We supply robotics kits to schools, clubs and small firms that build demonstration robots on them. We need a two-wheel-drive aluminium robot car platform, to which the customer adds a controller and sensors.

1. Volume: 2,000 a year. Aim for a works cost of 45 euros, battery included.
2. The maker is a small sheet-metal shop. New tooling may cost 12,000 euros in all, and assembly is by hand tools.
3. Size: within 190 × 190 mm and 115 mm high, and at most 700 g ready to run. It must turn on the spot within a 230 mm circle.
4. With 0.5 kg on top it must reach 0.3 m/s on the level, climb a 10 degree ramp, and not fall over when stopped suddenly.
5. Pupils lean on things: 50 N on the middle of the top must do no lasting damage.
6. Leave 20 mm clear under the body, between and ahead of the wheels, for floor sensors.
7. Supply: rechargeable, 6 V nominal, 2 hours at an average of 4 W with the controller. It charges from our 12 V adapters (5.5 × 2.1 mm plug). A reversed or shorted supply must not burn anything.
8. Our controllers have a five-pole XH socket: 5 V at up to 1 A, ground, and three pulse lines (1 to 2 ms every 20 ms), two for driving and one for a sensor head. They have no motor outputs.
9. The top takes a single-board computer (four M2.5 holes, 58 × 49 mm) or a standard servo for a sensor head (body 40.4 × 20, holes 49.5 × 10 mm), and boards with M3 holes in rows 12.7 mm apart.
10. The front takes line sensors on M3 screws 50 mm apart, and needs a straight edge for a bumper up to 50 mm wide.
11. We also sell the wheels as spares for gearmotor cars: they must push onto a 5.4 mm shaft with flats 3.7 mm apart.
12. Use is indoors and dry, at 10 to 35 °C.

# The design

## What the ramp and the pupil's hand ask for

I allow 620 g for the car. With 0.5 kg on top it weighs 1.12 × 9.81 = 11 N. On the ramp it needs 11 × sin 10° = 1.9 N, plus about 0.3 N for rolling. The hand is the larger load: 50 N on the top, most of which reaches the two wheels.

## Two driven wheels and what else?

| Choice | Taken | Rejected, and why |
|---|---|---|
| Drive | Two continuous-rotation servos | DC gearmotors: the controller gives only pulses, so they need a driver board, which costs money |
| Third support | One ball castor at the rear | Castors front and rear: at the foot of a 10° ramp a front one, 50 mm ahead, rises 9 mm and lifts the wheels about 5 mm |
| Wheel | 80 mm | 65 mm: the floor plate's underside lies 13.5 mm below the axle, which leaves 19 mm clear, not 20 |
| Body | One folded sheet | Plate and two brackets: more pieces to cut, align and screw |
| Cells | Five NiMH AA, 6.0 V | Two lithium cells: 7.4 V, and a charger that watches each cell |

The axle lies 9.5 mm ahead of the middle and the castor 66 mm behind it, so the wheelbase is 75.5 mm. The cells sit over the castor. I estimate the bare car's centre of mass at 25 mm behind the axle and 44 mm up. With the load centred at x −10, at deck height, this becomes 22.5 mm behind and 62 mm up.

## Servo, wheel and tyre

On the ramp each wheel needs 2.2 / 2 × 0.04 = 0.044 N·m. The servo gives 0.2 N·m lasting and 0.6 N·m at stall. On the level each wheel carries about 3.9 N, so at a friction of 0.8 the tyre slips at 0.12 N·m, well before the servo stalls. At 90 rpm the unloaded speed is π × 80 × 1.5 = 377 mm/s.

The wheel has no bearing of its own. Its middle overhangs the servo's collar by 8.5 mm. The hand adds 50 × 66 / 75.5 / 2 = 22 N, so a wheel carries up to 26 N, which puts 26 × 8.5 = 220 N·mm on the output.

The hub sits on a bought two-armed horn. A fence round the horn takes the torque, and two M2 screws hold the hub on. The rubber tyre stretches over the hub and snaps behind a barb, so it needs no glue.

## One sheet round two servos

Each servo lies on its side, 2 mm above the floor plate, with its gear cover through a window in the wall. Its ears have ribs 2 mm high, so 3 mm spacers hold them off the wall. The M4 heads then end 2 mm short of the wheel.

The top flanges turn inwards. Turned outwards, their undersides would lie at 80.5 mm, right on the tyres.

The deck is a full disc on four screws, 52 × 83 mm apart. For the hand load I count a strip 64 mm wide, less five 3.4 mm slots. The moment is 50 × 83 / 4 = 1,040 N·mm. At 1.5 mm thick that gives 59 MPa, against a yield of about 190 MPa, and a sag of 0.6 mm. A 1 mm sheet would sag 2.2 mm. Both plates use the same 1.5 mm sheet.

## How each piece is made

| Piece | Material | Process | What it asks of the shape |
|---|---|---|---|
| Chassis | Aluminium 5052-H32 | Laser, four bends, anodised | Reliefs at the bend ends; flanges folded before walls |
| Deck | Aluminium 5052-H32 | Laser, anodised | Flat, all features cut through |
| Hub (2) | ABS | Injection moulding | Narrows both ways from the barb, 1° draft |
| Tyre (2) | Natural rubber | Two-part rubber mould | Parts between two rows of lugs |
| Rail board | FR4 | Etched, placed, soldered | T shape, its tongue between the servos |

Cutting and folding need no press tool, so the tooling money goes into two moulds without slides.

Bought parts: servos and horns, a 16 mm ball castor, holder and cells, fuse, toggle, charging socket, connectors, clinch parts and screws.

## Cells, rails and leads

Full cells give 7.1 V, too much for 6 V servos. The rail board therefore carries two converters: 5 V 4 A for the servos, and 5 V 1.5 A for the controller. The board's circuit isn't in the model yet; its room and heat have to be worked out. A 4 A resettable fuse on the holder's plus contact, ahead of the red lead, and a reverse-polarity MOSFET on the board protect them.

The toggle's other position charges the cells through 30 Ω at 0.15 to 0.2 A. The heat is split between two resistors, 0.2² × 15 = 0.6 W each at 0.2 A. A short while charging makes this 0.4² × 15 = 2.4 W, and reversed cells (18 V / 30 Ω = 0.6 A) 5.4 W, so the resistors must bear that or a cut-out be added.

No cable crosses a moving joint. The toggle's harness and the controller's lead are tied under the deck, with slack that lets it lift by 80 mm. The lead's free plug waits in a slot in the deck.

## From bare sheet to driving car

1. Press in the clinch parts, and fit the castor and the two skids from below.
2. Put the M4 screws and spacers in the walls, bring each servo in at the open front, and slide it outwards onto them. A 1 mm blade holds each nut while its screw is driven from outside.
3. Fit the horns, push the tyres onto the hubs with soapy water, and screw on the wheels.
4. Unsolder the holder's red lead from its tag, solder the fuse in between, and sleeve both joints. Fit the board, then the holder with its fuse, which reaches over the board's edge, and then the plugs and cells.
5. Wire the deck, plug it in, and screw it down.

For service, four screws free the deck, and its two leads unplug at the board.

## Check against the brief

| Need | Verdict |
|---|---|
| Cost, tooling | Not costed; quotes at 2,000 a year must be set against 45 and 12,000 euros. Clinching apart, hand tools do. Served by servos with built-in drivers, one folded body, no press tools and simple moulds |
| Size | Met: 170 × 170 mm, and under 102 mm to the switch tip, against 190 and 115 |
| Mass | 620 g allowed, against 700; to be weighed with the board's parts |
| Turning circle | Met: 2 × √(94.5² + 38²) = 204 mm, at the holder's corners, against 230 |
| 0.3 m/s | To be tested loaded; 0.38 m/s unloaded, but 0.31 if the servo's 90 rpm is for 6 V, which its maker must say |
| Ramp | To be tested; torque is ample, and the tyres need a friction of 0.37 |
| Sudden stop | To be tested on the level; down the ramp at most 1.3 mm is in hand, so the car may still stay on its nose, see below |
| 50 N on top | The deck holds; walls, hubs and servo outputs to be tested |
| Clear height | Met under the plate: 26.5 mm against 20. Under the skids 20.1 mm as drawn; tolerances and tyre squash have to be worked out, and may call for shorter spacers |
| 2 hours | To be tested; 6 V × 2 Ah / 4 W = 3 h before converter losses |
| 12 V adapter | Met for the plug; charging to be tested |
| Reversal, short | To be tested once the charging resistors can bear it; only the holder's links and its sleeved plus tag come before the fuse |
| Controller | Met for plug and pulse lines; supply to be tested at 1 A, its converter set to make up for the diode's drop |
| Top and front fixings | Met: holes 58 × 49 and 49.5 × 10 mm, window 41.2 × 21, slots 12.7 apart; sensor holes 50 apart, straight notch 56 wide |
| Gearmotor shaft | Seat provided; grip to be tested |
| Indoor use | Not met at 35 °C until a larger fuse is chosen, see below; charging heat to be tested |

These are the weak spots; the nose and the fuse stay open:

- **Only two skids catch the nose.** The castor lifts at 22.5 / 62 = 0.36 g. The skids are M3 screws, head down on 4 mm spacers in the front slots. They are 6.4 mm deep, since the floor sensors leave 26.5 − 20 = 6.5 mm. They touch the floor at 20.4°, with the centre of mass still 22.5 × cos 20.4° − 22 × sin 20.4° = 13.4 mm behind the wheels' contact, so the car should fall back. An instant reversal, or a load further forward or centred above the deck, makes a touch likelier. The controller should take 0.2 s to stop and 0.4 s to reverse (0.19 g), and longer when heading down the ramp, where the margin is only 0.18 g. Only light sensors belong in front. After an instant stop down the ramp the centre of mass is 68.5 mm up as the skids touch, and 68.5 × tan 10° = 12.1 mm leaves 1.3 mm in hand; the bare front edge would touch at 23° and leave none. My estimate of the centre of mass is no finer than that, and a load centred 6 mm above the deck uses it up, so the car may still stay on its nose. The load's place must move back, which costs the wheels grip; loaded stops must show how far.
- **The holder's rear corners** stand 8 mm outside the round plates.
- **Charging is slow:** with the cells' losses, 1.4 × 2 Ah / 0.15 A is about 19 hours.
- **The fuse sits against the holder**, soldered to the tag of its plus contact, since glue doesn't hold on polypropylene. On the board it would come after the leads from the cells, and a short in them could burn a pupil. Warmth lowers the current it can hold, at 35 °C by about a tenth to 3.6 A, while three stalled servos and the controller draw 3.8 A. A larger one has to be chosen, and checked with all servos stalled.
- **The wheels have no encoders**, so straight travel relies on setting the servos.

design.py (build123d, millimetres) builds the pieces and their assembly, and ends with product, the parts list, where each made piece names the folder of its shop programs. Its other words: bodies: what moves as one, the first standing still; joins: how the copies of a body hold; joints: a tree, each at 0 in the pose drawn; holds_by: the pair that keeps a setting, or hand, or load; flexible: thin and springy; rolls: how it runs on the floor; cables: drawn only; order: each copy with the way it comes from, and how far; show: about six seconds of the product at work; along: threaded on before the wire is fixed; in_place: wound, tied or threaded where it sits; carries: the load of its use; yearly: how many are made in a year; spec: the ratings, loads, sizes and flows of such a product; drives: what moves each axis; tools: tool points with their payload. Part 1 of 2:

FILE: design.py
"""AS-2WD aluminium robot car platform with two continuous-rotation servos. x forward, y to the left, z up."""
import math

from build123d import *


# Frame
SHEET = 1.5
BEND_R = 1.5
PLATE_R = 85  # deck and lower plate
PLATE_Z = 26.5  # underside of the lower plate
DECK_Z = 82  # underside of the deck
WALL_Y = 50  # outer face of each wall
WALL_REAR, WALL_FRONT = -32.5, 50.5
FLANGE_W = 15  # top flange
RELIEF = 1.5  # width of the bend reliefs, and their reach past the bend
CORNER_R, WING_R = 2, 3.5  # corners of the flanges, and of the plate at the wheel bays
NOTCH_X, NOTCH_W, NOTCH_R = 75, 56, 0.8  # seat for a bumper or sensor bar
ARC_W = 4  # arc slots for sensors, each as (radius, first angle, last angle)
INNER_ARC_R, OUTER_ARC_R = 63.5, 77
SHARED_ARCS = [(INNER_ARC_R, -30, 30), (OUTER_ARC_R, 24, 38), (OUTER_ARC_R, -38, -24), (OUTER_ARC_R, 139, 162), (OUTER_ARC_R, 198, 221)]
TAIL_ARC = (OUTER_ARC_R, 170, 190)
WING_ARCS = [(OUTER_ARC_R, 119, 134), (OUTER_ARC_R, 226, 241)]
SENSOR_HOLES = [(x, y) for x in (50.5, 65.5) for y in (-25, 25)]
PORT_D, PORT_X, PORT_Y = 24, 31, 28.5  # round windows under the servos
M3_CLEAR, M4_CLEAR = 3.4, 4.5
CLINCH_HOLE = 4.2  # for self-clinching M3 nuts and standoffs
STUD_HOLE = 3
DECK_SCREWS = [(x, y) for x in (-13, 39) for y in (-41.5, 41.5)]
CROSS_X, CROSS_PITCH, CROSS_COUNT, CROSS_L = 11, 12.7, 5, 49  # slots for controller and servo boards
PAYLOAD_X = -10  # the load's place, between the axle and the castor
PI_HOLES, PI_HOLE = (49, 58), 2.7  # Raspberry Pi pattern about it, M2.5
LEAD_SLOT_AT, LEAD_SLOT = (-46, -24), (8, 18)  # passes the plug of the controller's lead
PAN_X = -44  # middle of the window for a standard pan servo

# Standard hobby servo; z = 0 under its ears, the output on the z axis
SERVO_L, SERVO_W = 40.4, 20
SERVO_UP, SERVO_DOWN = 10, 29
SERVO_MID = -10.1  # middle of the case
SERVO_SEAMS = (-4, -25)
SERVO_END_R = 2.5  # blend at the ends of the bottom cover
EAR_SPAN, EAR_T = 54.5, 2.5
EAR_PITCH, EAR_HOLE, EAR_MOUTH = (49.5, 10), 4.4, 2.6
EAR_RIB = 1.2
COLLAR_D, COLLAR_H, COLLAR_BORE = 13, 1.6, 2
SPLINE_D, SPLINE_TEETH, SPLINE_H, SPLINE_DEPTH = 5.9, 25, 3.8, 0.25  # 25-tooth servo spline
SPLINE_TOP = SERVO_UP + COLLAR_H + SPLINE_H
SPLINE_THREAD = 5.5  # depth of its M3 thread
LEAD_Z, GROMMET_L, WIRE_D = -22.5, 4, 1.2
WINDOW, WINDOW_R = (41.2, 21), 0.8  # for a standard servo
HORN_HUB_R, HORN_TIP_R, HORN_ARM = 4.6, 2.8, 16.5
HORN_T, HORN_CAP, HORN_H = 3, 1.2, 4.5
HORN_HOLE_R, HORN_THREAD = 14.4, 2

# Wheel; z = 0 at its inner face
TYRE_R, WHEEL_W = 40, 15
BAND_R = 31.5  # root of the lugs
LUGS, LUG_T, LUG_ROOT_R = 40, 2.3, 0.8  # in each of two staggered rows
LUG_LEAN, LUG_EDGE_R = 0.8, 1
SPINE_R, SPINE_W = 33, 1.2  # ring between the rows
RIM_R, RIM_BORE_R = 26.5, 22.8
BED_R, NOSE_R, NOSE_L = 24.4, 23.4, 1.5  # the tyre's bed, and its lead-in at the inner face
SHOULDER_R, BARB_R, BARB_LAND, BARB_ANGLE, LIP_T = 25.7, 27.3, 0.4, 30, 2.4  # the tyre's lip rides up a cone and snaps in behind it
BARB_Z = WHEEL_W - LIP_T
CREST_Z = BARB_Z - BARB_LAND
SHOULDER_Z = CREST_Z - (BARB_R - SHOULDER_R) / math.tan(math.radians(BARB_ANGLE))
STRETCH = 0.6  # of the tyre's radius all along its bore
KNURLS, KNURL_R, KNURL_H = 24, 1, 0.6  # tapering ribs on the bed bite into the tyre at any angle
BEVEL_R, BEVEL_H = 28.3, 0.8  # the tyre's face dips towards the hub
LUG_PHASE = 3.5  # of the lugs against the flower
WEB_Z, WEB_T = 4, 1.6
PETALS, PETAL_AT, PETAL_R, RIB_T, RIB_TOP = 6, 9.6, 13.6, 1.2, 14.2
CELL_CORNER_R, CELL_FLOOR_R, HUB_EDGE_R = 0.6, 0.35, 0.6
BOSS_D, BOSS_TOP = 10, 20
SEAT_D, SEAT_FLATS, SEAT_TURN = 5.6, 3.9, -60  # mouth of the double-D seat for a TT gearmotor's 5.4 x 3.7 shaft
HEAD_ROOM_D, HEAD_ROOM_H = 6.4, 4  # for the horn screw
FENCE_T, FENCE_H, FENCE_PLAY = 1.2, 2, 0.2  # round the horn
HUB_SCREW_HOLE = 2.6
DRAFT = 1

# Fasteners
M3_NUT_H, M4_NUT_H = 2.4, 3.2
STANDOFF_H = 6
SPACER_H, STUD_L = 6, 15
EAR_SPACER = (7, 4.3, 3)
SPRING_WASHER_T, WAVE_WASHER_T = 1, 0.5  # as drawn tight

# Axle
AXLE_X, AXLE_Z = 9.5, TYRE_R
FLOOR_Z = PLATE_Z + SHEET  # top of the lower plate
DECK_TOP = DECK_Z + SHEET
SERVO_X = AXLE_X - SERVO_MID
SERVO_Y = WALL_Y - SHEET - EAR_SPACER[2] - EAR_T
SERVO_SCREWS = [(SERVO_X + i * EAR_PITCH[0] / 2, AXLE_Z + k * EAR_PITCH[1] / 2) for i in (-1, 1) for k in (-1, 1)]
HORN_Y = SERVO_Y + SPLINE_TOP + HORN_CAP
WHEEL_Y = HORN_Y - WEB_Z
WHEEL_TURN = {-1: -60, 1: -57.5}

# Ball castor; z = 0 on the back of its flange
CASTOR_X, CASTOR_PITCH = -66, 38
CASTOR_Z = PLATE_Z - SPACER_H
CASTOR_BALL, CASTOR_CUP, CASTOR_T = 16, 23, 1
CASTOR_FLANGE_R, CASTOR_EAR_R = 15, 5
CASTOR_STUDS = [(CASTOR_X, k * CASTOR_PITCH / 2) for k in (-1, 1)]

# Skids under the front edge: screws with their heads down, in the outer arc slots
SKID_H, SKID_ANGLE = 4, 26  # spacer, 6.4 with the screw's head; place along the slot, clear of the servos' way in
SKIDS = [(OUTER_ARC_R * math.cos(math.radians(SKID_ANGLE)), k * OUTER_ARC_R * math.sin(math.radians(SKID_ANGLE))) for k in (-1, 1)]

# Holder for five AA cells (IEC R6)
CELL_D, CELL_L, CELL_PIP = 14.3, 50.3, (5.1, 1.2)
CELLS, CELL_PITCH = 5, 14.8
HOLDER_L, HOLDER_W, HOLDER_H = 58, 76, 16
HOLDER_X = HOLDER_L / 2 - PLATE_R
HOLDER_FLOOR, HOLDER_END, HOLDER_LIP, HOLDER_GAP = 2.5, 1.5, 13, 22
HOLDER_BELLY_R = 8  # the sides follow the outer cells, between square end walls
HOLDER_SEAT = 2  # top of the screw heads, clear of the cells
HOLDER_SCREW_Y = 1.5 * CELL_PITCH  # in the gaps between the cells
CONTACT_T = 0.4
CELL_Z = HOLDER_FLOOR + CELL_D / 2
CELL_ROWS = [((k - (CELLS - 1) / 2) * CELL_PITCH, -1 if k % 2 else 1) for k in range(CELLS)]  # y, and the way its plus points; the first one's is the pack's plus
CELL_STOP = HOLDER_L / 2 - HOLDER_END - CONTACT_T
HOLDER_SCREWS = [(HOLDER_X, k * HOLDER_SCREW_Y) for k in (-1, 1)]

# Toggle switch and charging socket; z = 0 on the shoulder, under a toothed washer under the deck
SWITCH_AT, SWITCH_TURN = (-45, 55.5), 129
SWITCH_THREAD, SWITCH_BUSH, SWITCH_PIVOT = 6, 9, 6.9
SWITCH_CASE, SWITCH_COVER, SWITCH_TAG_PITCH, TAG_L = (13.2, 7.9, 9.7), 0.6, 4.7, 4.2
LEVER_L, LEVER_TIP, LEVER_TILT = 13.3, 2.8, 12.5
JACK_AT = (-45, 39.5)
JACK_THREAD, JACK_BUSH = 8, 5.3  # for a 5.5 x 2.1 barrel plug
JACK_BODY, JACK_TAG_PITCH = (10.5, 11), 5
SWITCH_WASHER, JACK_WASHER = (11, 6.4, 0.7), (15, 8.4, 0.8)  # DIN 6797 J
PANEL_PLAY, PANEL_NUT_H, FINE_PITCH = 0.2, 2, 0.75

# Ties that hold the controller's lead (right) and the harness (left) to the deck; z = 0 on the deck
TIE_X, TIE_Y = -26, 19
HARNESS_D, HARNESS_WIRES = 1.5, 5  # 20 AWG from the cells, 22 AWG to the controller
SLACK_X, SLACK_R = 11, 5  # middle of the front bend of their slack, and the radius of its bends
BASE_W, BASE_T, SADDLE_W, SADDLE_H, BRIDGE_T = 12.5, 1.2, 6, 3.6, 1.1
TIE_W, TIE_T, TIE_HEAD = 2.5, 1, (3.6, 4.7, 5)

# Rail board; it lies across the car behind the servos, with its x to the left and a tongue between them. Each port is (x, y, turn)
BOARD_L, BOARD_W, BOARD_T = 76, 18, 1.6
TONGUE_W, TONGUE_L = 25, 29
BOARD_X, BOARD_Z = -17.4, PLATE_Z + STANDOFF_H
BOARD_TOP = BOARD_Z + BOARD_T
BOARD_HOLES, BOARD_HOLE, PIN_HOLE = [(-16.5, -5), (16.5, -5)], 3.2, 1
XH_PITCH, XH_H, XH_DEPTH, XH_OFFSET, XH_WALL, XH_FLOOR = 2.5, 7, 5.75, -0.525, 0.8, 1.8  # JST XH
XH_PLUG_H = 7.8
VH_PITCH, VH_PIN, VH_HOLE, VH_FLOOR, VH_PIN_UP = 3.96, 1.14, 1.7, 3.2, 10.9  # JST VH
VH_DEPTH, VH_OFFSET, VH_WALL, VH_H, VH_PLUG_H = 6.8, -1.4, 1.7, 9.4, 13.3
HEADER_PITCH, HEADER_PIN, SERVO_PLUG_H = 2.54, 0.64, 14  # JR servo plug
PIN_TAIL, PIN_UP = 3, 6
PLUG_GRIP = 0.04  # of the plugs' spring contacts on their pins
BATTERY_PORT, DECK_PORT, CONTROLLER_PORT = (-32.5, -3.2, 0), (26.5, 3.2, 180), (-16.5, 3, 180)
BATTERY_POLES, DECK_POLES, CONTROLLER_POLES = 2, HARNESS_WIRES, HARNESS_WIRES
SERVO_PORTS = {k: (4.4 * k, -2.5, 90) for k in (-1, 1, 0)}  # right wheel, left wheel, and the buyer's pan servo
BOARD_SCREWS = [(BOARD_X - y, x) for x, y in BOARD_HOLES]

# Resettable fuse on the holder's front wall, at the plus contact; it reaches over the board's edge
FUSE = (3, 9, 13)
FUSE_AT = (HOLDER_X + HOLDER_L / 2, CELL_ROWS[0][0] - 3.8, BOARD_TOP + 0.5)
PLUS_TAG = (CONTACT_T + HOLDER_END + 2, CONTACT_T, 2)  # of the plus contact, out through the wall and along the fuse's side
PLUS_TAG_Y = FUSE_AT[1] + FUSE[1] / 2

SIDES = (-1, 1)  # right, left
UP = (Align.CENTER, Align.CENTER, Align.MIN)
DOWN = (Align.CENTER, Align.CENTER, Align.MAX)


def row(count, pitch):
    return [(k - (count - 1) / 2) * pitch for k in range(count)]


def port_pins(port, count, pitch):
    x, y, turn = port
    return [(x + step * math.cos(math.radians(turn)), y + step * math.sin(math.radians(turn))) for step in row(count, pitch)]


def arc_slots(arcs):
    with BuildSketch() as slots:
        for radius, first, last in arcs:
            with BuildLine(mode=Mode.PRIVATE):
                path = CenterArc((0, 0), radius, first, last - first)
            SlotArc(path, ARC_W)
    return slots.sketch


def lower_plate_sketch():
    """The flat part of the chassis, up to where the walls begin to bend."""
    bend_y = WALL_Y - SHEET - BEND_R
    shared = arc_slots(SHARED_ARCS + WING_ARCS + [TAIL_ARC])
    with BuildSketch() as plate:
        Circle(PLATE_R)
        with Locations(*[((WALL_REAR + WALL_FRONT) / 2, side * (bend_y + PLATE_R / 2)) for side in SIDES]):
            Rectangle(WALL_FRONT - WALL_REAR + 2 * RELIEF, PLATE_R, mode=Mode.SUBTRACT)  # wheel bays
        fillet([v for v in plate.vertices() if abs(v.Y) > WALL_Y], WING_R)
        with Locations((NOTCH_X, 0)):
            Rectangle(PLATE_R, NOTCH_W, align=(Align.MIN, Align.CENTER), mode=Mode.SUBTRACT)
        fillet([v for v in plate.vertices() if v.X > NOTCH_X - 1], NOTCH_R)
        with Locations(*[(x, side * bend_y) for x in (WALL_REAR - RELIEF / 2, WALL_FRONT + RELIEF / 2) for side in SIDES]):
            SlotOverall(2 * RELIEF, RELIEF, rotation=90, mode=Mode.SUBTRACT)
        with Locations(*[(SERVO_X, side * bend_y) for side in SIDES]):
            RectangleRounded(WINDOW[0], 2 * RELIEF, 1, mode=Mode.SUBTRACT)  # each servo window runs on through its bend
        add(shared, mode=Mode.SUBTRACT)
        with Locations(*[(PORT_X, side * PORT_Y) for side in SIDES]):
            Circle(PORT_D / 2, mode=Mode.SUBTRACT)
        with Locations(*SENSOR_HOLES):
            Circle(M3_CLEAR / 2, mode=Mode.SUBTRACT)
        with Locations(*HOLDER_SCREWS, *BOARD_SCREWS):
            Circle(CLINCH_HOLE / 2, mode=Mode.SUBTRACT)
        with Locations(*CASTOR_STUDS):
            Circle(STUD_HOLE / 2, mode=Mode.SUBTRACT)
    return plate.sketch


def make_chassis():
    """Lower plate, walls and top flanges, folded from one sheet."""
    height, inner, bend_y = DECK_Z - PLATE_Z, WALL_Y - SHEET, WALL_Y - SHEET - BEND_R
    lip, window_top = WALL_Y - FLANGE_W, AXLE_Z - PLATE_Z + WINDOW[1] / 2
    plate = lower_plate_sketch()
    with BuildPart() as wall:
        with BuildSketch(Plane.YZ.offset(WALL_REAR)) as section:
            Polygon((bend_y, 0), (WALL_Y, 0), (WALL_Y, height), (lip, height), (lip, height - SHEET), (inner, height - SHEET), (inner, SHEET), (bend_y, SHEET), align=None)
            fillet(section.vertices().filter_by_position(Axis.X, WALL_Y, WALL_Y), BEND_R + SHEET)
            fillet(section.vertices().filter_by_position(Axis.X, inner - 0.01, inner + 0.01), BEND_R)
        extrude(amount=WALL_FRONT - WALL_REAR)
        fillet(wall.edges().filter_by(Axis.Z).group_by(Axis.Y)[0], CORNER_R)
        with BuildSketch(Plane.XZ):
            with Locations((SERVO_X, 0)):
                RectangleRounded(WINDOW[0], 2 * window_top, WINDOW_R)
            with Locations(*[(x, z - PLATE_Z) for x, z in SERVO_SCREWS]):
                Circle(M4_CLEAR / 2)
        extrude(amount=-WALL_Y, mode=Mode.SUBTRACT)
        with Locations(*[(x, y, height) for x, y in DECK_SCREWS if y > 0]):
            Hole(CLINCH_HOLE / 2, SHEET)
    with BuildPart() as chassis:
        extrude(plate, SHEET)
        add(wall.part)
        mirror(wall.part, about=Plane.XZ)
    return chassis.part


def deck_sketch():
    shared = arc_slots(SHARED_ARCS + [TAIL_ARC])
    with BuildSketch() as deck:
        Circle(PLATE_R)
        add(shared, mode=Mode.SUBTRACT)
        with Locations((CROSS_X, 0)), GridLocations(CROSS_PITCH, 0, CROSS_COUNT, 1):
            SlotCenterToCenter(CROSS_L, M3_CLEAR, rotation=90, mode=Mode.SUBTRACT)
        with Locations((PAYLOAD_X, 0)), GridLocations(*PI_HOLES, 2, 2):
            Circle(PI_HOLE / 2, mode=Mode.SUBTRACT)
        with Locations(LEAD_SLOT_AT):
            RectangleRounded(*LEAD_SLOT, CORNER_R, mode=Mode.SUBTRACT)
        with Locations((PAN_X, 0)):
            RectangleRounded(*WINDOW, WINDOW_R, mode=Mode.SUBTRACT)
            with GridLocations(*EAR_PITCH, 2, 2):
                Circle(M3_CLEAR / 2, mode=Mode.SUBTRACT)
        with Locations(*DECK_SCREWS):
            Circle(M3_CLEAR / 2, mode=Mode.SUBTRACT)
        for place, thread in ((SWITCH_AT, SWITCH_THREAD), (JACK_AT, JACK_THREAD)):
            with Locations(place):
                Circle((thread + PANEL_PLAY) / 2, mode=Mode.SUBTRACT)
    return deck.sketch


def make_deck():
    outline = deck_sketch()
    with BuildPart() as deck:
        extrude(outline, SHEET)
    return deck.part


def lozenge_sketch(middle_r, tip_r, arm):
    """A round middle with two tapering arms along x."""
    lean = math.asin((middle_r - tip_r) / arm)
    root, tip = [(x + r * math.sin(lean), r * math.cos(lean)) for x, r in ((0, middle_r), (arm, tip_r))]
    with BuildSketch() as lozenge:
        with BuildLine():
            for k in SIDES:
                ThreePointArc((-root[0], k * root[1]), (0, k * middle_r), (root[0], k * root[1]))
                ThreePointArc((k * tip[0], tip[1]), (k * (arm + tip_r), 0), (k * tip[0], -tip[1]))
                for i in SIDES:
                    Line((i * root[0], k * root[1]), (i * tip[0], k * tip[1]))
        make_face()
    return lozenge.sketch


def hub_blank():
    """The hub's outside: nose, knurled bed, shoulder, barb and rim. It narrows both ways from the barb's crest, so the mould needs no slides."""
    lean = math.tan(math.radians(DRAFT))
    with BuildPart() as blank:
        with BuildSketch(Plane.XZ):
            Polygon((0, 0), (NOSE_R, 0), (BED_R - lean * (SHOULDER_Z - NOSE_L), NOSE_L), (BED_R, SHOULDER_Z), (SHOULDER_R, SHOULDER_Z), (BARB_R, CREST_Z), (BARB_R, BARB_Z),
                    (RIM_R, BARB_Z), (RIM_R - lean * LIP_T, WHEEL_W), (0, WHEEL_W), align=None)
        revolve(axis=Axis.Z)
        with Locations((0, 0, NOSE_L)), PolarLocations(BED_R + KNURL_H - KNURL_R, KNURLS, start_angle=180 / KNURLS):
            Cone(0.1, KNURL_R, SHOULDER_Z - NOSE_L, rotation=(0, 0, 180), align=UP)
    return blank.part


def pocket(face, depth):
    """The room under a face on z = 0, with draft."""
    room = Solid.extrude(face, (0, 0, -depth))
    return room.draft(room.faces().sort_by(Axis.Z)[1:-1], Plane.XY, -DRAFT)


def hub_cells():
    """The pockets between six overlapping ring ribs, from z = 0 down."""
    with BuildSketch() as ring:
        Circle(PETAL_R + RIB_T / 2)
        Circle(PETAL_R - RIB_T / 2, mode=Mode.SUBTRACT)
    with BuildSketch() as pattern:
        Circle(RIM_BORE_R)
        Circle(BOSS_D / 2, mode=Mode.SUBTRACT)
        with PolarLocations(PETAL_AT, PETALS, start_angle=180 / PETALS):
            add(ring.sketch, mode=Mode.SUBTRACT)
    cells = pattern.faces().filter_by(lambda f: f.area > 4)  # the slivers at the rim and the boss stay full
    rooms = [pocket(cell.fillet_2d(CELL_CORNER_R, cell.vertices()), RIB_TOP - WEB_Z - WEB_T) for cell in cells]
    return [room.fillet(CELL_FLOOR_R, room.faces().sort_by(Axis.Z)[0].edges()) for room in rooms]


def make_hub():
    floor, blank, cells = WEB_Z + WEB_T, hub_blank(), hub_cells()
    fence, nest = [lozenge_sketch(HORN_HUB_R + more, HORN_TIP_R + more, HORN_ARM) for more in (FENCE_PLAY + FENCE_T, FENCE_PLAY)]
    with BuildSketch() as double_d:
        Circle(SEAT_D / 2)
        Rectangle(SEAT_FLATS, SEAT_D + 1, mode=Mode.INTERSECT)
    seat = pocket(double_d.face(), BOSS_TOP - WEB_Z - HEAD_ROOM_H)
    with BuildPart() as hub:
        add(blank)
        fillet(hub.edges().filter_by(GeomType.CIRCLE).group_by(Axis.Z)[-1], HUB_EDGE_R)
        # the face: a shallow recess, the boss and the flower
        with Locations((0, 0, RIB_TOP)):
            Cone(RIM_BORE_R, RIM_BORE_R + 0.2, WHEEL_W - RIB_TOP, align=UP, mode=Mode.SUBTRACT)
            add(cells, mode=Mode.SUBTRACT)
        with BuildSketch(Plane.XY.offset(RIB_TOP)):
            Circle(BOSS_D / 2)
        extrude(amount=BOSS_TOP - RIB_TOP, taper=DRAFT)
        fillet(hub.edges().filter_by(GeomType.CIRCLE).group_by(Axis.Z)[-1], HUB_EDGE_R)
        # the back
        with BuildSketch():
            Circle(RIM_BORE_R)
        extrude(amount=WEB_Z, taper=DRAFT, mode=Mode.SUBTRACT)
        fillet(hub.edges().filter_by_position(Axis.Z, WEB_Z - 0.01, WEB_Z + 0.01).filter_by(GeomType.CIRCLE), HUB_EDGE_R)
        extrude(Pos(0, 0, WEB_Z) * fence, FENCE_H, dir=(0, 0, -1))
        extrude(Pos(0, 0, WEB_Z) * nest, FENCE_H, dir=(0, 0, -1), mode=Mode.SUBTRACT)
        chamfer(hub.faces().filter_by(Plane.XY).filter_by_position(Axis.Z, WEB_Z - FENCE_H, WEB_Z - FENCE_H)[0].inner_wires()[0].edges(), 0.3)
        with BuildSketch(Plane.XY.offset(WEB_Z)):
            Circle(HEAD_ROOM_D / 2)
        extrude(amount=HEAD_ROOM_H, taper=DRAFT, mode=Mode.SUBTRACT)
        with Locations(Location((0, 0, BOSS_TOP), (0, 0, SEAT_TURN))):
            add(seat, mode=Mode.SUBTRACT)
        with Locations((0, 0, floor)), PolarLocations(HORN_HOLE_R, 2):
            Hole(HUB_SCREW_HOLE / 2, WEB_T)
    return hub.part


def make_tyre():
    """Rubber of 70 Shore A, as moulded; stretched over the hub it grows by 1 across"""
    middle, mouth = WHEEL_W / 2, 0.5
    bore = [(BED_R + mouth, 0), (BED_R, mouth), (BED_R, SHOULDER_Z - mouth), (BED_R + mouth, SHOULDER_Z), (SHOULDER_R, SHOULDER_Z), (BARB_R, CREST_Z), (BARB_R, BARB_Z),
            (RIM_R, BARB_Z), (RIM_R, WHEEL_W - BEVEL_H)]
    with BuildSketch() as tread:
        Circle(BAND_R)
        with PolarLocations(TYRE_R, LUGS):
            Rectangle(2 * (TYRE_R - BAND_R + 1), LUG_T)
        fillet([v for v in tread.vertices() if math.hypot(v.X, v.Y) < BAND_R + 0.1 and abs(v.Y) > 0.01], LUG_ROOT_R)
    with BuildPart() as tyre:
        extrude(tread.sketch, middle)
        extrude(Pos(0, 0, middle) * Rot(0, 0, 180 / LUGS) * tread.sketch, middle)
        with Locations((0, 0, middle)):
            Cylinder(SPINE_R, SPINE_W)
        with BuildSketch(Plane.XZ) as section:
            Polygon(*[(r - STRETCH, z) for r, z in bore], (BEVEL_R, WHEEL_W), (BAND_R + 1, WHEEL_W), (TYRE_R, WHEEL_W - LUG_LEAN), (TYRE_R, LUG_LEAN), (BAND_R + 1, 0), align=None)
            fillet(section.vertices().group_by(Axis.X)[-1], LUG_EDGE_R)
        revolve(axis=Axis.Z, mode=Mode.INTERSECT)
    return tyre.part


def board_outline():
    with BuildSketch() as outline:
        Rectangle(BOARD_L, BOARD_W)
        with Locations((0, -BOARD_W / 2)):
            Rectangle(TONGUE_W, TONGUE_L, align=(Align.CENTER, Align.MAX))
        fillet(outline.vertices(), CORNER_R)
    return outline.sketch


def make_board():
    """Rail board"""
    outline = board_outline()
    with BuildPart() as board:
        with BuildSketch():
            add(outline)
            with Locations(*BOARD_HOLES):
                Circle(BOARD_HOLE / 2, mode=Mode.SUBTRACT)
            with Locations(*port_pins(BATTERY_PORT, BATTERY_POLES, VH_PITCH), *port_pins(DECK_PORT, DECK_POLES, VH_PITCH)):
                Circle(VH_HOLE / 2, mode=Mode.SUBTRACT)
            with Locations(*port_pins(CONTROLLER_PORT, CONTROLLER_POLES, XH_PITCH), *[pin for port in SERVO_PORTS.values() for pin in port_pins(port, 3, HEADER_PITCH)]):
                Circle(PIN_HOLE / 2, mode=Mode.SUBTRACT)
        extrude(amount=BOARD_T)
    return board.part


# Bought units


def make_servo_case():
    """A sealed unit: brushed motor, four spur stages, ball bearing, H-bridge board and trimmer lie inside."""
    end = SERVO_MID + SERVO_L / 2
    with BuildPart() as case:
        with BuildSketch(Plane.XY.offset(-SERVO_DOWN)), Locations((SERVO_MID, 0)):
            RectangleRounded(SERVO_L, SERVO_W, 1.2)
        extrude(amount=SERVO_DOWN + SERVO_UP)
        fillet(case.edges().group_by(Axis.Z)[0] + case.edges().group_by(Axis.Z)[-1], 0.6)
        with BuildSketch(Plane.XZ) as flank:
            with Locations((SERVO_MID, -SERVO_DOWN)):
                Rectangle(SERVO_L, SERVO_DOWN + SERVO_UP, align=(Align.CENTER, Align.MIN))
            fillet(flank.vertices().group_by(Axis.Y)[0], SERVO_END_R)
        extrude(amount=SERVO_W, both=True, mode=Mode.INTERSECT)
        with BuildSketch(*[Plane.XY.offset(z) for z in SERVO_SEAMS]), Locations((SERVO_MID, 0)):  # joints of gear cover, middle case and bottom cover
            Rectangle(SERVO_L + 1, SERVO_W + 1)
            RectangleRounded(SERVO_L - 0.5, SERVO_W - 0.5, 1, mode=Mode.SUBTRACT)
        extrude(amount=0.25, mode=Mode.SUBTRACT)
        with BuildSketch(), Locations((SERVO_MID, 0)):  # ears with open holes
            RectangleRounded(EAR_SPAN, SERVO_W - 1, 1.5)
            with GridLocations(*EAR_PITCH, 2, 2):
                Circle(EAR_HOLE / 2, mode=Mode.SUBTRACT)
            with GridLocations(EAR_SPAN, EAR_PITCH[1], 2, 2):
                Rectangle(EAR_HOLE, EAR_MOUTH, mode=Mode.SUBTRACT)
        extrude(amount=EAR_T)
        with BuildSketch(Plane.XZ), Locations((SERVO_MID, EAR_T)):  # a rib on each ear
            Polygon((-EAR_SPAN / 2, 0), (EAR_SPAN / 2, 0), (SERVO_L / 2, 2), (-SERVO_L / 2, 2), align=None)
        extrude(amount=EAR_RIB / 2, both=True)
        with BuildSketch(Plane.XY.offset(SERVO_UP)), Locations((SERVO_MID, 0)):  # roof over the gears
            SlotOverall(SERVO_L - 6, COLLAR_D - 1)
        extrude(amount=COLLAR_H / 2)
        with Locations((0, 0, SERVO_UP)):
            Cylinder(COLLAR_D / 2, COLLAR_H, align=UP)
        with Locations((0, 0, SERVO_UP + COLLAR_H)):
            Hole(SPLINE_D / 2 + 0.05, COLLAR_BORE + 4)
        with Locations((SERVO_MID, 0, -SERVO_DOWN)), GridLocations(SERVO_L - 4.4, SERVO_W - 4.4, 2, 2):  # four case screws in their recesses
            Cylinder(2.4, 1.6, align=UP, mode=Mode.SUBTRACT)
            with Locations((0, 0, 0.3)):
                Cylinder(1.7, 1.3, align=UP)
                Box(2, 0.5, 0.8, align=UP, mode=Mode.SUBTRACT)
                Box(0.5, 2, 0.8, align=UP, mode=Mode.SUBTRACT)
        with Locations((end + GROMMET_L / 2, 0, LEAD_Z)):  # grommet of the lead
            Box(GROMMET_L, 3 * WIRE_D + 2, WIRE_D + 1.8)
    return case.part


def spline_sketch():
    points = [Vector(SPLINE_D / 2 - SPLINE_DEPTH * (k % 2), 0).rotate(Axis.Z, k * 180 / SPLINE_TEETH) for k in range(2 * SPLINE_TEETH)]
    with BuildSketch() as spline:
        Polygon(*points, align=None)
    return spline.sketch


def make_servo_output():
    spline = spline_sketch()
    with BuildPart() as output:
        with Locations((0, 0, SPLINE_TOP - SPLINE_H)):
            Cylinder(SPLINE_D / 2, COLLAR_BORE + 4, align=DOWN)
        extrude(Pos(0, 0, SPLINE_TOP - SPLINE_H) * spline, SPLINE_H)
        with Locations((0, 0, SPLINE_TOP)):
            Hole(1.5, SPLINE_THREAD + 1)
    return output.part


def make_servo_horn():
    """z = 0 on the face that carries the wheel."""
    arms, spline = lozenge_sketch(HORN_HUB_R, HORN_TIP_R, HORN_ARM), spline_sketch()
    with BuildPart() as horn:
        extrude(arms, HORN_T, dir=(0, 0, -1))
        Cylinder(HORN_HUB_R - 0.3, HORN_H, align=DOWN)
        extrude(Pos(0, 0, -HORN_CAP) * spline, HORN_H, dir=(0, 0, -1), mode=Mode.SUBTRACT)
        Hole(1.6)
        with PolarLocations(HORN_HOLE_R, 2):
            Hole(HORN_THREAD / 2)
    return horn.part


def make_castor_housing():
    flange, middle = lozenge_sketch(CASTOR_FLANGE_R, CASTOR_EAR_R, CASTOR_PITCH / 2), CASTOR_BALL / 2 - CASTOR_Z
    with BuildPart() as housing:
        Cylinder(CASTOR_CUP / 2, CASTOR_Z - 4, align=DOWN)
        fillet(housing.edges().group_by(Axis.Z)[0], 4)
        extrude(flange, CASTOR_T, dir=(0, 0, -1))
        with Locations((0, 0, middle)):
            Sphere(CASTOR_BALL / 2 + 0.05, mode=Mode.SUBTRACT)
        with PolarLocations(CASTOR_PITCH / 2, 2):
            Hole(M3_CLEAR / 2)
    return housing.part


def make_castor_ball():
    with BuildPart() as ball:
        Sphere(CASTOR_BALL / 2)
    return ball.part


def make_holder_tray():
    inside, outer_y = HOLDER_L - 2 * HOLDER_END, CELL_ROWS[-1][0]
    with BuildPart() as tray:
        with BuildSketch(Plane.YZ) as section:
            Rectangle(HOLDER_W, HOLDER_H, align=(Align.CENTER, Align.MIN))
            fillet(section.vertices().group_by(Axis.Y)[-1], HOLDER_H - CELL_Z - 1)
        extrude(amount=HOLDER_L / 2, both=True)
        with BuildSketch(Plane.YZ):  # a trough for each cell; the side walls curl over the outer two
            with Locations(*[(y, CELL_Z + 0.1) for y, _ in CELL_ROWS]):
                Circle(CELL_D / 2 + 0.1)
            with Locations((0, CELL_Z - 3)):
                Rectangle(2 * outer_y, HOLDER_H, align=(Align.CENTER, Align.MIN))
            with Locations((0, HOLDER_LIP)):
                Rectangle(HOLDER_W, HOLDER_H, align=(Align.CENTER, Align.MIN))
        extrude(amount=inside / 2, both=True, mode=Mode.SUBTRACT)
        with BuildSketch(Plane.YZ):
            Rectangle(HOLDER_W, HOLDER_BELLY_R, align=(Align.CENTER, Align.MIN))
            with Locations((0, HOLDER_H)):
                RectangleRounded(HOLDER_W, 2 * HOLDER_H, HOLDER_BELLY_R, mode=Mode.SUBTRACT)
        extrude(amount=inside / 2, both=True, mode=Mode.SUBTRACT)
        with BuildSketch(Plane.XZ), Locations((0, HOLDER_H)):  # room for the fingers
            RectangleRounded(HOLDER_GAP, 2 * (HOLDER_H - CELL_Z + 1), 3)
        extrude(amount=HOLDER_W, both=True, mode=Mode.SUBTRACT)
        with Locations(*[(way * (CELL_STOP + 0.5), y, CELL_Z + CELL_PIP[0] / 2 + 0.65) for y, way in CELL_ROWS]):  # a catch over each cell's pip
            Box(2, 5, 1.2)
        with Locations(*[(0, y, HOLDER_SEAT) for _, y in HOLDER_SCREWS]):
            CounterSinkHole(M3_CLEAR / 2, 3.36, counter_sink_angle=90)
            Cylinder(3.36, HOLDER_H, align=UP, mode=Mode.SUBTRACT)
        with Locations((HOLDER_L / 2, PLUS_TAG_Y + CONTACT_T / 2, CELL_Z)):  # slot for the plus contact's tag
            Box(2 * HOLDER_END, CONTACT_T + 0.2, PLUS_TAG[2] + 0.2, mode=Mode.SUBTRACT)
    return tray.part


def make_holder_contacts():
    """A stud for each cell's plus, and a conical spring for its minus, drawn 0.3 into the cell; the links that put the cells in series lie in the tray"""
    length, wire = 2 * CELL_STOP - CELL_L + 0.3, 0.8
    with BuildPart() as spring:  # its coils as rings
        with BuildSketch(Plane.XZ):
            coils = [(4.2 - 0.4 * k, 0.2 + k * (length - 0.2 - wire / 2) / 6) for k in range(7)]
            with Locations(*coils):
                Circle(wire / 2)
        revolve(axis=Axis.Z)
    with BuildPart() as contacts:
        for y, way in CELL_ROWS:
            with Locations(Location((way * CELL_STOP, y, CELL_Z), (0, 90 * way, 0))):
                Cylinder(2.4, CONTACT_T, align=UP)
            with Locations(Location((-way * CELL_STOP, y, CELL_Z), (0, 90 * way, 0))):
                Cylinder(4.8, CONTACT_T, align=DOWN)
                add(spring.part)
        with Locations((CELL_STOP, PLUS_TAG_Y, CELL_Z)):
            Box(*PLUS_TAG, align=(Align.MIN, Align.MIN, Align.CENTER))
    return contacts.part


def make_cell():
    with BuildPart() as cell:
        Cylinder(CELL_D / 2, CELL_L - CELL_PIP[1], align=UP)
        chamfer(cell.edges().filter_by(GeomType.CIRCLE), 0.4)
        Cylinder(CELL_PIP[0] / 2, CELL_L, align=UP)
    return cell.part


def make_fuse():
    """x = 0 on the face that lies against the holder; its short leads aren't drawn."""
    with BuildPart() as fuse:
        Box(*FUSE, align=(Align.MIN, Align.CENTER, Align.MIN))
        fillet(fuse.edges().filter_by(Axis.X), 1.5)
    return fuse.part


def make_switch_bush():
    with BuildPart() as bush:
        Box(SWITCH_CASE[0], SWITCH_CASE[1], SWITCH_COVER, align=DOWN)
        Cylinder(SWITCH_THREAD / 2, SWITCH_BUSH, align=UP)
        chamfer(bush.edges().group_by(Axis.Z)[-1], 0.3)
        with Locations((0, 0, SWITCH_PIVOT)):
            Sphere(2.05, mode=Mode.SUBTRACT)
            Cylinder(1.8, SWITCH_BUSH, align=UP, mode=Mode.SUBTRACT)
    return bush.part


def make_switch_case():
    tags = solder_tags(3, SWITCH_TAG_PITCH, SWITCH_CASE[2])
    with BuildPart() as case:
        with Locations((0, 0, -SWITCH_COVER)):
            Box(SWITCH_CASE[0] - 0.4, SWITCH_CASE[1] - 0.4, SWITCH_CASE[2] - SWITCH_COVER, align=DOWN)
        chamfer(case.edges().group_by(Axis.Z)[0], 0.5)
        add(tags, mode=Mode.SUBTRACT)
    return case.part


def solder_tags(count, pitch, under):
    with BuildPart() as tags:
        with Locations((0, 0, -under)), GridLocations(pitch, 0, count, 1):
            Box(0.8, 2, TAG_L, align=DOWN)
            Box(0.8, 2, 1, align=UP)  # root, moulded in
            with Locations((0, 0, 1)):
                Box(0.8, 3, 1, align=UP)
        with Locations((0, 0, 1.4 - under - TAG_L)):
            Cylinder(0.55, count * pitch, rotation=(0, 90, 0), mode=Mode.SUBTRACT)
    return tags.part


def make_switch_lever():
    with BuildPart() as lever:
        Sphere(2)
        Cone(1.05, LEVER_TIP / 2, LEVER_L - LEVER_TIP / 2, align=UP)
        with Locations((0, 0, LEVER_L - LEVER_TIP / 2)):
            Sphere(LEVER_TIP / 2 + 0.02)
    return lever.part


def make_charging_socket():
    """Sleeve, insulator and pin as one solid"""
    tags = solder_tags(2, JACK_TAG_PITCH, JACK_BODY[1])
    with BuildPart() as jack:
        Cylinder(JACK_BODY[0] / 2, JACK_BODY[1], align=DOWN)
        Cylinder(JACK_THREAD / 2, JACK_BUSH, align=UP)
        chamfer(jack.edges().group_by(Axis.Z)[-1], 0.3)
        with Locations((0, 0, JACK_BUSH)):
            Hole(2.85, 9.5)
            with Locations((0, 0, -1)):
                Cylinder(1, 8.5, align=DOWN)
        add(tags, mode=Mode.SUBTRACT)
    return jack.part


def xh_socket(poles):
    length = (poles + 1) * XH_PITCH - 0.1
    with BuildPart() as socket:
        with Locations((0, XH_OFFSET, 0)):
            Box(length, XH_DEPTH, XH_H, align=UP)
        with Locations((0, XH_OFFSET, XH_FLOOR)):
            Box(length - 2 * XH_WALL, XH_DEPTH - 2 * XH_WALL, XH_H, align=UP, mode=Mode.SUBTRACT)
        with Locations((0, XH_OFFSET + XH_DEPTH / 2, XH_FLOOR + 1)), GridLocations((poles - 1) * XH_PITCH, 0, 2, 1):
            Box(1.2, 2 * XH_WALL, XH_H, align=UP, mode=Mode.SUBTRACT)  # keyways
        with Locations((0, 0, -PIN_TAIL)), GridLocations(XH_PITCH, 0, poles, 1):
            Box(HEADER_PIN, HEADER_PIN, PIN_TAIL + PIN_UP, align=UP)
    return socket.part


def xh_plug(poles):
    length = (poles + 1) * XH_PITCH - 0.1
    with BuildPart() as plug:
        with Locations((0, XH_OFFSET, 0)):
            Box(length - 2 * XH_WALL - 0.1, XH_DEPTH - 2 * XH_WALL - 0.1, XH_PLUG_H, align=UP)
        with Locations((0, XH_OFFSET, XH_PLUG_H)):
            Box(length, XH_DEPTH - XH_WALL, 1, align=DOWN)  # rim to pull it by
        with Locations((0, XH_OFFSET + XH_DEPTH / 2 - XH_WALL, 1.5)), GridLocations((poles - 1) * XH_PITCH, 0, 2, 1):
            Box(1, 1.4, 3.5, align=UP)  # keys
        with GridLocations(XH_PITCH, 0, poles, 1):
            Box(HEADER_PIN - PLUG_GRIP, HEADER_PIN - PLUG_GRIP, PIN_UP, align=UP, mode=Mode.SUBTRACT)
    return plug.part


def vh_socket(poles):
    with BuildPart() as socket:
        with Locations((0, VH_OFFSET, 0)):
            Box(poles * VH_PITCH, VH_DEPTH, VH_FLOOR, align=UP)
        with Locations((0, VH_OFFSET + (VH_DEPTH + VH_WALL) / 2, 0)):
            Box((poles - 1) * VH_PITCH + 1.5, VH_WALL, VH_H, align=UP)  # wall that keys the plug
        with Locations((0, 0, -PIN_TAIL)), GridLocations(VH_PITCH, 0, poles, 1):
            Box(VH_PIN, VH_PIN, PIN_TAIL + VH_PIN_UP, align=UP)
    return socket.part


def vh_plug(poles):
    """Its latch is drawn without the barb"""
    back, over = VH_OFFSET + VH_DEPTH / 2 - 0.1, VH_H - VH_FLOOR + 0.5
    with BuildPart() as plug:
        with Locations((0, VH_OFFSET, 0)):
            Box(poles * VH_PITCH, VH_DEPTH - 0.2, VH_PLUG_H, align=UP)
        with Locations((0, back, over)):
            Box(VH_PITCH, VH_WALL + 1, 1.2, align=(Align.CENTER, Align.MIN, Align.MIN))  # root of the latch
            with Locations((0, VH_WALL + 0.2, 1)):
                Box(VH_PITCH, 1.2, 9, align=(Align.CENTER, Align.MIN, Align.CENTER))
        with GridLocations(VH_PITCH, 0, poles, 1):
            Box(VH_PIN - PLUG_GRIP, VH_PIN - PLUG_GRIP, VH_PIN_UP - VH_FLOOR + 1, align=UP, mode=Mode.SUBTRACT)
    return plug.part


def make_servo_header():
    with BuildPart() as header:
        Box(3 * HEADER_PITCH, HEADER_PITCH, HEADER_PITCH, align=UP)
        with Locations((0, 0, -PIN_TAIL)), GridLocations(HEADER_PITCH, 0, 3, 1):
            Box(HEADER_PIN, HEADER_PIN, PIN_TAIL + HEADER_PITCH + PIN_UP, align=UP)
    return header.part


def make_servo_plug():
    with BuildPart() as plug:
        Box(3 * HEADER_PITCH + 0.3, HEADER_PITCH + 0.1, SERVO_PLUG_H, align=UP)
        chamfer(plug.edges().filter_by(Axis.Z).group_by(Axis.Y)[-1], 0.6)  # key
        with GridLocations(HEADER_PITCH, 0, 3, 1):
            Box(HEADER_PIN - PLUG_GRIP, HEADER_PIN - PLUG_GRIP, PIN_UP + 1, align=UP, mode=Mode.SUBTRACT)
    return plug.part


def make_tie_base():
    with BuildPart() as base:
        with BuildSketch():
            RectangleRounded(BASE_W, BASE_W, 1)
        extrude(amount=BASE_T)
        Box(SADDLE_W, SADDLE_W, SADDLE_H, align=UP)
        with Locations((0, 0, BASE_T)):
            Box(BASE_W, TIE_W + 1, SADDLE_H - BRIDGE_T - BASE_T, align=UP, mode=Mode.SUBTRACT)
    return base.part


def make_cable_tie():
    """Drawn tight round the base's bridge and the five wires, its tail cut off."""
    wide, high = HARNESS_WIRES * HARNESS_D + 0.5, BRIDGE_T + HARNESS_D
    with BuildPart() as tie:
        with BuildSketch(Plane.XZ), Locations((0, SADDLE_H - BRIDGE_T + high / 2)):
            RectangleRounded(wide + 2 * TIE_T, high + 2 * TIE_T, TIE_T + 0.5)
            RectangleRounded(wide, high, 0.5, mode=Mode.SUBTRACT)
        extrude(amount=TIE_W / 2, both=True)
        with Locations((wide / 2 + TIE_T / 2, 0, SADDLE_H - BRIDGE_T - TIE_T)):
            Box(*TIE_HEAD, align=(Align.MIN, Align.CENTER, Align.MIN))
    return tie.part


# Standard parts


def pan_screw(d, length, head_d, head_h):
    """Cross-recessed pan head, ISO 7045."""
    with BuildPart() as screw:
        with BuildSketch(Plane.XZ):
            with BuildLine():
                Polyline((0.28 * head_d, head_h), (0, head_h), (0, -length), (0.38 * d, -length), (d / 2, 0.12 * d - length), (d / 2, 0), (head_d / 2, 0), (head_d / 2, 0.42 * head_h))
                RadiusArc((head_d / 2, 0.42 * head_h), (0.28 * head_d, head_h), -0.75 * head_h)
            make_face()
        revolve(axis=Axis.Z)
        with BuildSketch(Plane.XZ, Plane.YZ):
            Polygon((-0.26 * head_d, head_h), (-0.08 * head_d, 0.3 * head_h), (0.08 * head_d, 0.3 * head_h), (0.26 * head_d, head_h), align=None)
        extrude(amount=0.11 * d, both=True, mode=Mode.SUBTRACT)
    return screw.part


def make_holder_screw():
    with BuildPart() as screw:
        with BuildSketch(Plane.XZ):
            Polygon((0, 0), (0, -6), (1.2, -6), (1.5, -5.7), (1.5, -1.86), (3.36, 0), align=None)
        revolve(axis=Axis.Z)
        with BuildSketch():
            RegularPolygon(1, 6, major_radius=False)
        extrude(amount=-1.3, mode=Mode.SUBTRACT)
    return screw.part


def hex_nut(d, flats, height):
    corner, rise = 0.58 * flats, 0.05 * flats
    with BuildPart() as nut:
        with BuildSketch(Plane.XZ):
            Polygon((d / 2, 0), (0.49 * flats, 0), (corner, rise), (corner, height - rise), (0.49 * flats, height), (d / 2, height), align=None)
        revolve(axis=Axis.Z)
        with BuildSketch():
            RegularPolygon(flats / 2, 6, major_radius=False)
        extrude(amount=height, mode=Mode.INTERSECT)
    return nut.part


def sleeve(outside, bore, height):
    with BuildPart() as tube:
        Cylinder(outside / 2, height, align=UP)
        Hole(bore / 2)
    return tube.part


def make_lock_nut():
    """M3 with a nylon insert, ISO 10511."""
    hexagon = hex_nut(3, 5.5, M3_NUT_H)
    with BuildPart() as nut:
        add(hexagon)
        with Locations((0, 0, M3_NUT_H)):
            Cylinder(2.6, 1.6, align=UP)
        fillet(nut.edges().group_by(Axis.Z)[-1], 0.4)
        Hole(1.5)
    return nut.part


def make_spring_washer():
    """M3, DIN 7980, pressed flat."""
    ring = sleeve(5.6, 3.1, SPRING_WASHER_T)
    with BuildPart() as washer:
        add(ring)
        with Locations(Location((2.8, 0, SPRING_WASHER_T / 2), (30, 0, 0))):
            Box(2.8, 0.2, 4 * SPRING_WASHER_T, mode=Mode.SUBTRACT)
    return washer.part


def toothed_washer(outside, bore, thick):
    """Its teeth are drawn flat"""
    with BuildPart() as washer:
        with BuildSketch():
            Circle(outside / 2)
            Circle(bore / 2, mode=Mode.SUBTRACT)
            with PolarLocations(bore / 2, 8):
                Rectangle((outside - bore) / 2, bore / 6, mode=Mode.SUBTRACT)
        extrude(amount=thick)
    return washer.part


def make_clinch_nut():
    with BuildPart() as nut:
        Cylinder(3.15, 1.5, align=UP)
        Cylinder(CLINCH_HOLE / 2, 0.9, align=DOWN)
        Hole(1.5)
    return nut.part


def make_clinch_stud():
    with BuildPart() as stud:
        Cylinder(STUD_HOLE / 2, STUD_L, align=UP)
        chamfer(stud.edges().group_by(Axis.Z)[-1], 0.35)
    return stud.part


def on_side(side, x, y, z, turn=0):
    """A place on the right (-1) or left (1) side, with its z axis pointing outwards."""
    return Location((x, side * y, z), (-90 * side, 0, 0)) * Rot(0, 0, turn)


def on_axle(side, y, turn=0):
    """A place on a wheel's axis that turns with the wheel."""
    return on_side(side, AXLE_X, y, AXLE_Z, WHEEL_TURN[side] + turn)


def on_board(port, up=0):
    return BOARD * Location((port[0], port[1], BOARD_T + up), (0, 0, port[2]))

FLIP = Rot(180, 0, 0)
SWITCH = Location((*SWITCH_AT, DECK_Z - SWITCH_WASHER[2]), (0, 0, SWITCH_TURN))
JACK = Location((*JACK_AT, DECK_Z - JACK_WASHER[2]))
HOLDER = Location((HOLDER_X, 0, FLOOR_Z))
BOARD = Location((BOARD_X, 0, BOARD_Z), (0, 0, 90))
TIES = [Location((TIE_X, side * TIE_Y, DECK_Z), (0, 0, 90 * side)) * FLIP for side in SIDES]
LEAD_PLUG = Location((*LEAD_SLOT_AT, DECK_TOP), (0, 0, -90)) * FLIP

if __name__ == "__main__":
    hub, tyre, cell = make_hub(), make_tyre(), make_cell()
    servo_case, servo_output, servo_horn = make_servo_case(), make_servo_output(), make_servo_horn()
    servo_header, servo_plug, lead_plug = make_servo_header(), make_servo_plug(), xh_plug(CONTROLLER_POLES)
    tie_base, cable_tie = make_tie_base(), make_cable_tie()
    m3_screw, m4_screw, hub_screw = pan_screw(3, 6, 5.6, 2.4), pan_screw(4, 14, 8, 3.1), pan_screw(2, 5, 4, 1.6)
    lock_nut, m4_nut, holder_screw = make_lock_nut(), hex_nut(4, 7, M4_NUT_H), make_holder_screw()
    spring_washer, wave_washer, m4_washer, ear_spacer = make_spring_washer(), sleeve(5, 2.2, WAVE_WASHER_T), sleeve(9, 4.3, WAVE_WASHER_T), sleeve(*EAR_SPACER)
    clinch_nut, stud, standoff, spacer = make_clinch_nut(), make_clinch_stud(), sleeve(CLINCH_HOLE, 3, STANDOFF_H), sleeve(6, 3.2, SPACER_H)
    skid_spacer, skid_screw = sleeve(6, 3.2, SKID_H), pan_screw(3, 10, 5.6, 2.4)
    assembly = Compound(children=[
        Location((0, 0, PLATE_Z)) * make_chassis(),  # Chassis-1
        Location((0, 0, DECK_Z)) * make_deck(),  # Deck-1
        *[Location((x, y, DECK_Z - SHEET)) * FLIP * clinch_nut for x, y in DECK_SCREWS],  # Clinch nut
        *[Location((x, y, PLATE_Z)) * FLIP * clinch_nut for x, y in HOLDER_SCREWS],  # Clinch nut
        *[Location((x, y, DECK_TOP)) * m3_screw for x, y in DECK_SCREWS],  # Deck screw
        *[on_side(side, AXLE_X, SERVO_Y, AXLE_Z, 180) * servo_case for side in SIDES],  # Servo case
        *[on_axle(side, SERVO_Y) * servo_output for side in SIDES],  # Servo output
        *[on_axle(side, HORN_Y) * servo_horn for side in SIDES],  # Servo horn
        *[on_axle(side, HORN_Y) * spring_washer for side in SIDES],  # Horn washer
        *[on_axle(side, HORN_Y + SPRING_WASHER_T) * m3_screw for side in SIDES],  # Horn screw
        *[on_side(side, x, WALL_Y + WAVE_WASHER_T, z) * m4_screw for side in SIDES for x, z in SERVO_SCREWS],  # Servo screw
        *[on_side(side, x, WALL_Y, z) * m4_washer for side in SIDES for x, z in SERVO_SCREWS],  # Servo washer
        *[on_side(side, x, SERVO_Y + EAR_T, z) * ear_spacer for side in SIDES for x, z in SERVO_SCREWS],  # Ear spacer
        *[on_side(side, x, SERVO_Y - M4_NUT_H, z, 30) * m4_nut for side in SIDES for x, z in SERVO_SCREWS],  # Ear nut
        *[on_axle(side, WHEEL_Y) * hub for side in SIDES],  # Hub
        *[on_axle(side, WHEEL_Y, LUG_PHASE) * tyre for side in SIDES],  # Tyre
        *[on_axle(side, HORN_Y + WEB_T) * Pos(k * HORN_HOLE_R, 0, 0) * wave_washer for side in SIDES for k in SIDES],  # Hub washer
        *[on_axle(side, HORN_Y + WEB_T + WAVE_WASHER_T) * Pos(k * HORN_HOLE_R, 0, 0) * hub_screw for side in SIDES for k in SIDES],  # Hub screw
        *[Location((x, y, FLOOR_Z)) * FLIP * stud for x, y in CASTOR_STUDS],  # Castor stud
        *[Location((x, y, CASTOR_Z)) * spacer for x, y in CASTOR_STUDS],  # Castor spacer
        Location((CASTOR_X, 0, CASTOR_Z), (0, 0, 90)) * make_castor_housing(),  # Castor housing-1
        Location((CASTOR_X, 0, CASTOR_BALL / 2)) * make_castor_ball(),  # Castor ball-1
        *[Location((x, y, CASTOR_Z - CASTOR_T)) * FLIP * lock_nut for x, y in CASTOR_STUDS],  # Castor nut
        *[Location((x, y, PLATE_Z - SKID_H)) * skid_spacer for x, y in SKIDS],  # Skid spacer
        *[Location((x, y, PLATE_Z - SKID_H)) * FLIP * skid_screw for x, y in SKIDS],  # Skid screw
        *[Location((x, y, FLOOR_Z)) * lock_nut for x, y in SKIDS],  # Skid nut
        HOLDER * make_holder_tray(),  # Battery holder-1
        HOLDER * make_holder_contacts(),  # Holder contacts-1
        Location(FUSE_AT) * make_fuse(),  # Fuse-1
        *[Location((x, y, FLOOR_Z + HOLDER_SEAT)) * holder_screw for x, y in HOLDER_SCREWS],  # Holder screw
        *[HOLDER * Location((way * (CELL_STOP - CELL_L), y, CELL_Z), (0, 90 * way, 0)) * cell for y, way in CELL_ROWS],  # Battery cell
        *[Location((x, y, PLATE_Z)) * standoff for x, y in BOARD_SCREWS],  # Board standoff
        BOARD * make_board(),  # Rail board-1
        *[Location((x, y, BOARD_TOP)) * m3_screw for x, y in BOARD_SCREWS],  # Board screw
        on_board(BATTERY_PORT) * vh_socket(BATTERY_POLES),  # Battery socket-1
        on_board(BATTERY_PORT, VH_FLOOR) * vh_plug(BATTERY_POLES),  # Battery plug-1
        on_board(DECK_PORT) * vh_socket(DECK_POLES),  # Harness socket-1
        on_board(DECK_PORT, VH_FLOOR) * vh_plug(DECK_POLES),  # Harness plug-1
        on_board(CONTROLLER_PORT) * xh_socket(CONTROLLER_POLES),  # Controller socket-1
        *[place * lead_plug for place in (on_board(CONTROLLER_PORT, XH_FLOOR), LEAD_PLUG)],  # Controller plug
        *[on_board(port) * servo_header for port in SERVO_PORTS.values()],  # Servo header
        *[on_board(SERVO_PORTS[side], HEADER_PITCH) * servo_plug for side in SIDES],  # Servo plug
        SWITCH * make_switch_bush(),  # Toggle switch-1
        SWITCH * make_switch_case(),  # Toggle case-1
        SWITCH * solder_tags(3, SWITCH_TAG_PITCH, SWITCH_CASE[2]),  # Toggle terminals-1
        SWITCH * Location((0, 0, SWITCH_PIVOT), (0, LEVER_TILT, 0)) * make_switch_lever(),  # Toggle lever-1
        SWITCH * toothed_washer(*SWITCH_WASHER),  # Switch washer-1
        Location((*SWITCH_AT, DECK_TOP), (0, 0, 30)) * hex_nut(SWITCH_THREAD, 8, PANEL_NUT_H),  # Switch nut-1
        JACK * make_charging_socket(),  # Charging socket-1
        JACK * solder_tags(2, JACK_TAG_PITCH, JACK_BODY[1]),  # Charging terminals-1
        JACK * toothed_washer(*JACK_WASHER),  # Socket washer-1
        Location((*JACK_AT, DECK_TOP), (0, 0, 30)) * hex_nut(JACK_THREAD, 10, PANEL_NUT_H),  # Socket nut-1
        *[place * tie_base for place in TIES],  # Tie base
        *[place * cable_tie for place in TIES],  # Cable tie
    ])


def copies(name, first, last=None):
    return [f"{name}-{k}" for k in range(first, (last or first) + 1)]


def thread(male, d, pitch, start, end, x=0):
    return [{"male": male, "d": d, "pitch": pitch, "from": [x, 0, start], "to": [x, 0, end]}]


def spot(place, x=0, y=0, z=0):
    return list((place * Pos(x, y, z)).position)


def wire(d, colour, *way):
    return {"d": d, "finish": f"{colour} plastic", "through": [["frame", list(at), list(heading)] for at, heading in way]}


def servo_lead(side):
    """Ground, supply and signal, from the grommet in a loop to the plug; the lead is cut to length, and its plug crimped on."""
    x, y, top = SERVO_X - SERVO_L / 2 - GROMMET_L, side * (SERVO_Y + LEAD_Z), HEADER_PITCH + SERVO_PLUG_H
    return [wire(WIRE_D, colour, ((x, y, AXLE_Z - k * WIRE_D), (-1, 0, 0)), ((x - 6 - k * WIRE_D, y, AXLE_Z + 6), (0, 0, 1)),
                 ((x - 8 - k * 1.8, y - side * 9, AXLE_Z + 19), (-0.2, -side, 0)), (spot(on_board(SERVO_PORTS[side], top), k * HEADER_PITCH), (0, 0, -1)))
            for k, colour in zip((-1, 0, 1), ("brown", "red", "orange"))]


def battery_lead():
    """Red from the top of the fuse; black from the wall beside it, after its run in the tray from the last cell."""
    x, y, z, top = HOLDER_X + HOLDER_L / 2, CELL_ROWS[0][0], FLOOR_Z + CELL_Z, VH_FLOOR + VH_PLUG_H
    starts = [[((x + FUSE[0] - HARNESS_D / 2, y - 2, FUSE_AT[2] + FUSE[2]), (0, 0, 1))],
              [((x, y + 2.5, z), (1, 0, 0)), ((x + 5, y + 2, z + 5), (0, 0, 1))]]
    return [wire(HARNESS_D, colour, *start, ((x + 3, y - 1 + k, BOARD_TOP + top + 2), (0, -0.1, 1)),
                 ((x + 8, y - 2 + 1.5 * k, BOARD_TOP + top + 7), (1, -0.2, 0)), (spot(on_board(BATTERY_PORT, top), k * VH_PITCH / 2), (0, 0, -1)))
            for k, colour, start in zip(SIDES, ("red", "black"), starts)]


CHARGE_TAG, COMMON_TAG, RUN_TAG = [spot(SWITCH, x, 0, -SWITCH_CASE[2] - TAG_L) for x in row(3, SWITCH_TAG_PITCH)]
SLEEVE_TAG, PIN_TAG = [spot(JACK, x, 0, -JACK_BODY[1] - TAG_L) for x in row(2, JACK_TAG_PITCH)]


TIED_Z = DECK_Z - SADDLE_H - HARNESS_D / 2


def slack_loop(start, y):
    """From a plug on the board in an S, first back, then forward over a servo, and back through a tie; it lets the deck lift by 80."""
    top, fan = TIED_Z - 2, start[1]
    return [(start, (0, 0, 1)), ((TIE_X, fan, top - 4 * SLACK_R), (-1, 0, 0)), ((TIE_X - SLACK_R, fan, top - 3 * SLACK_R), (0, 0, 1)),
            ((TIE_X, fan, top - 2 * SLACK_R), (1, 0, 0)), ((SLACK_X, y, top - 2 * SLACK_R), (1, 0, 0)), ((SLACK_X + SLACK_R, y, top - SLACK_R), (0, 0, 1)),
            ((SLACK_X, y, top), (-1, 0, 0)), ((TIE_X, y, TIED_Z), (-1, 0, 0))]


def deck_harness():
    """Five wires, to the tags of the socket and the toggle."""
    plug, ends = on_board(DECK_PORT, VH_FLOOR + VH_PLUG_H), [("yellow", RUN_TAG), ("red", COMMON_TAG), ("blue", CHARGE_TAG), ("black", SLEEVE_TAG), ("white", PIN_TAG)]
    return [wire(HARNESS_D, colour, *slack_loop(spot(plug, -pin), TIE_Y + lane), ((TIE_X - 16 + lane, TIE_Y + 6 + lane, TIED_Z - 9), (-0.3, 0.6, -1)),
                 ((tag[0], tag[1] - 5, tag[2] - 6 - 3 * (colour not in ("black", "white"))), (0, 1, 0)), (tag, (0, 0, 1)))
            for pin, lane, (colour, tag) in zip(row(DECK_POLES, VH_PITCH), row(DECK_POLES, HARNESS_D), ends)]
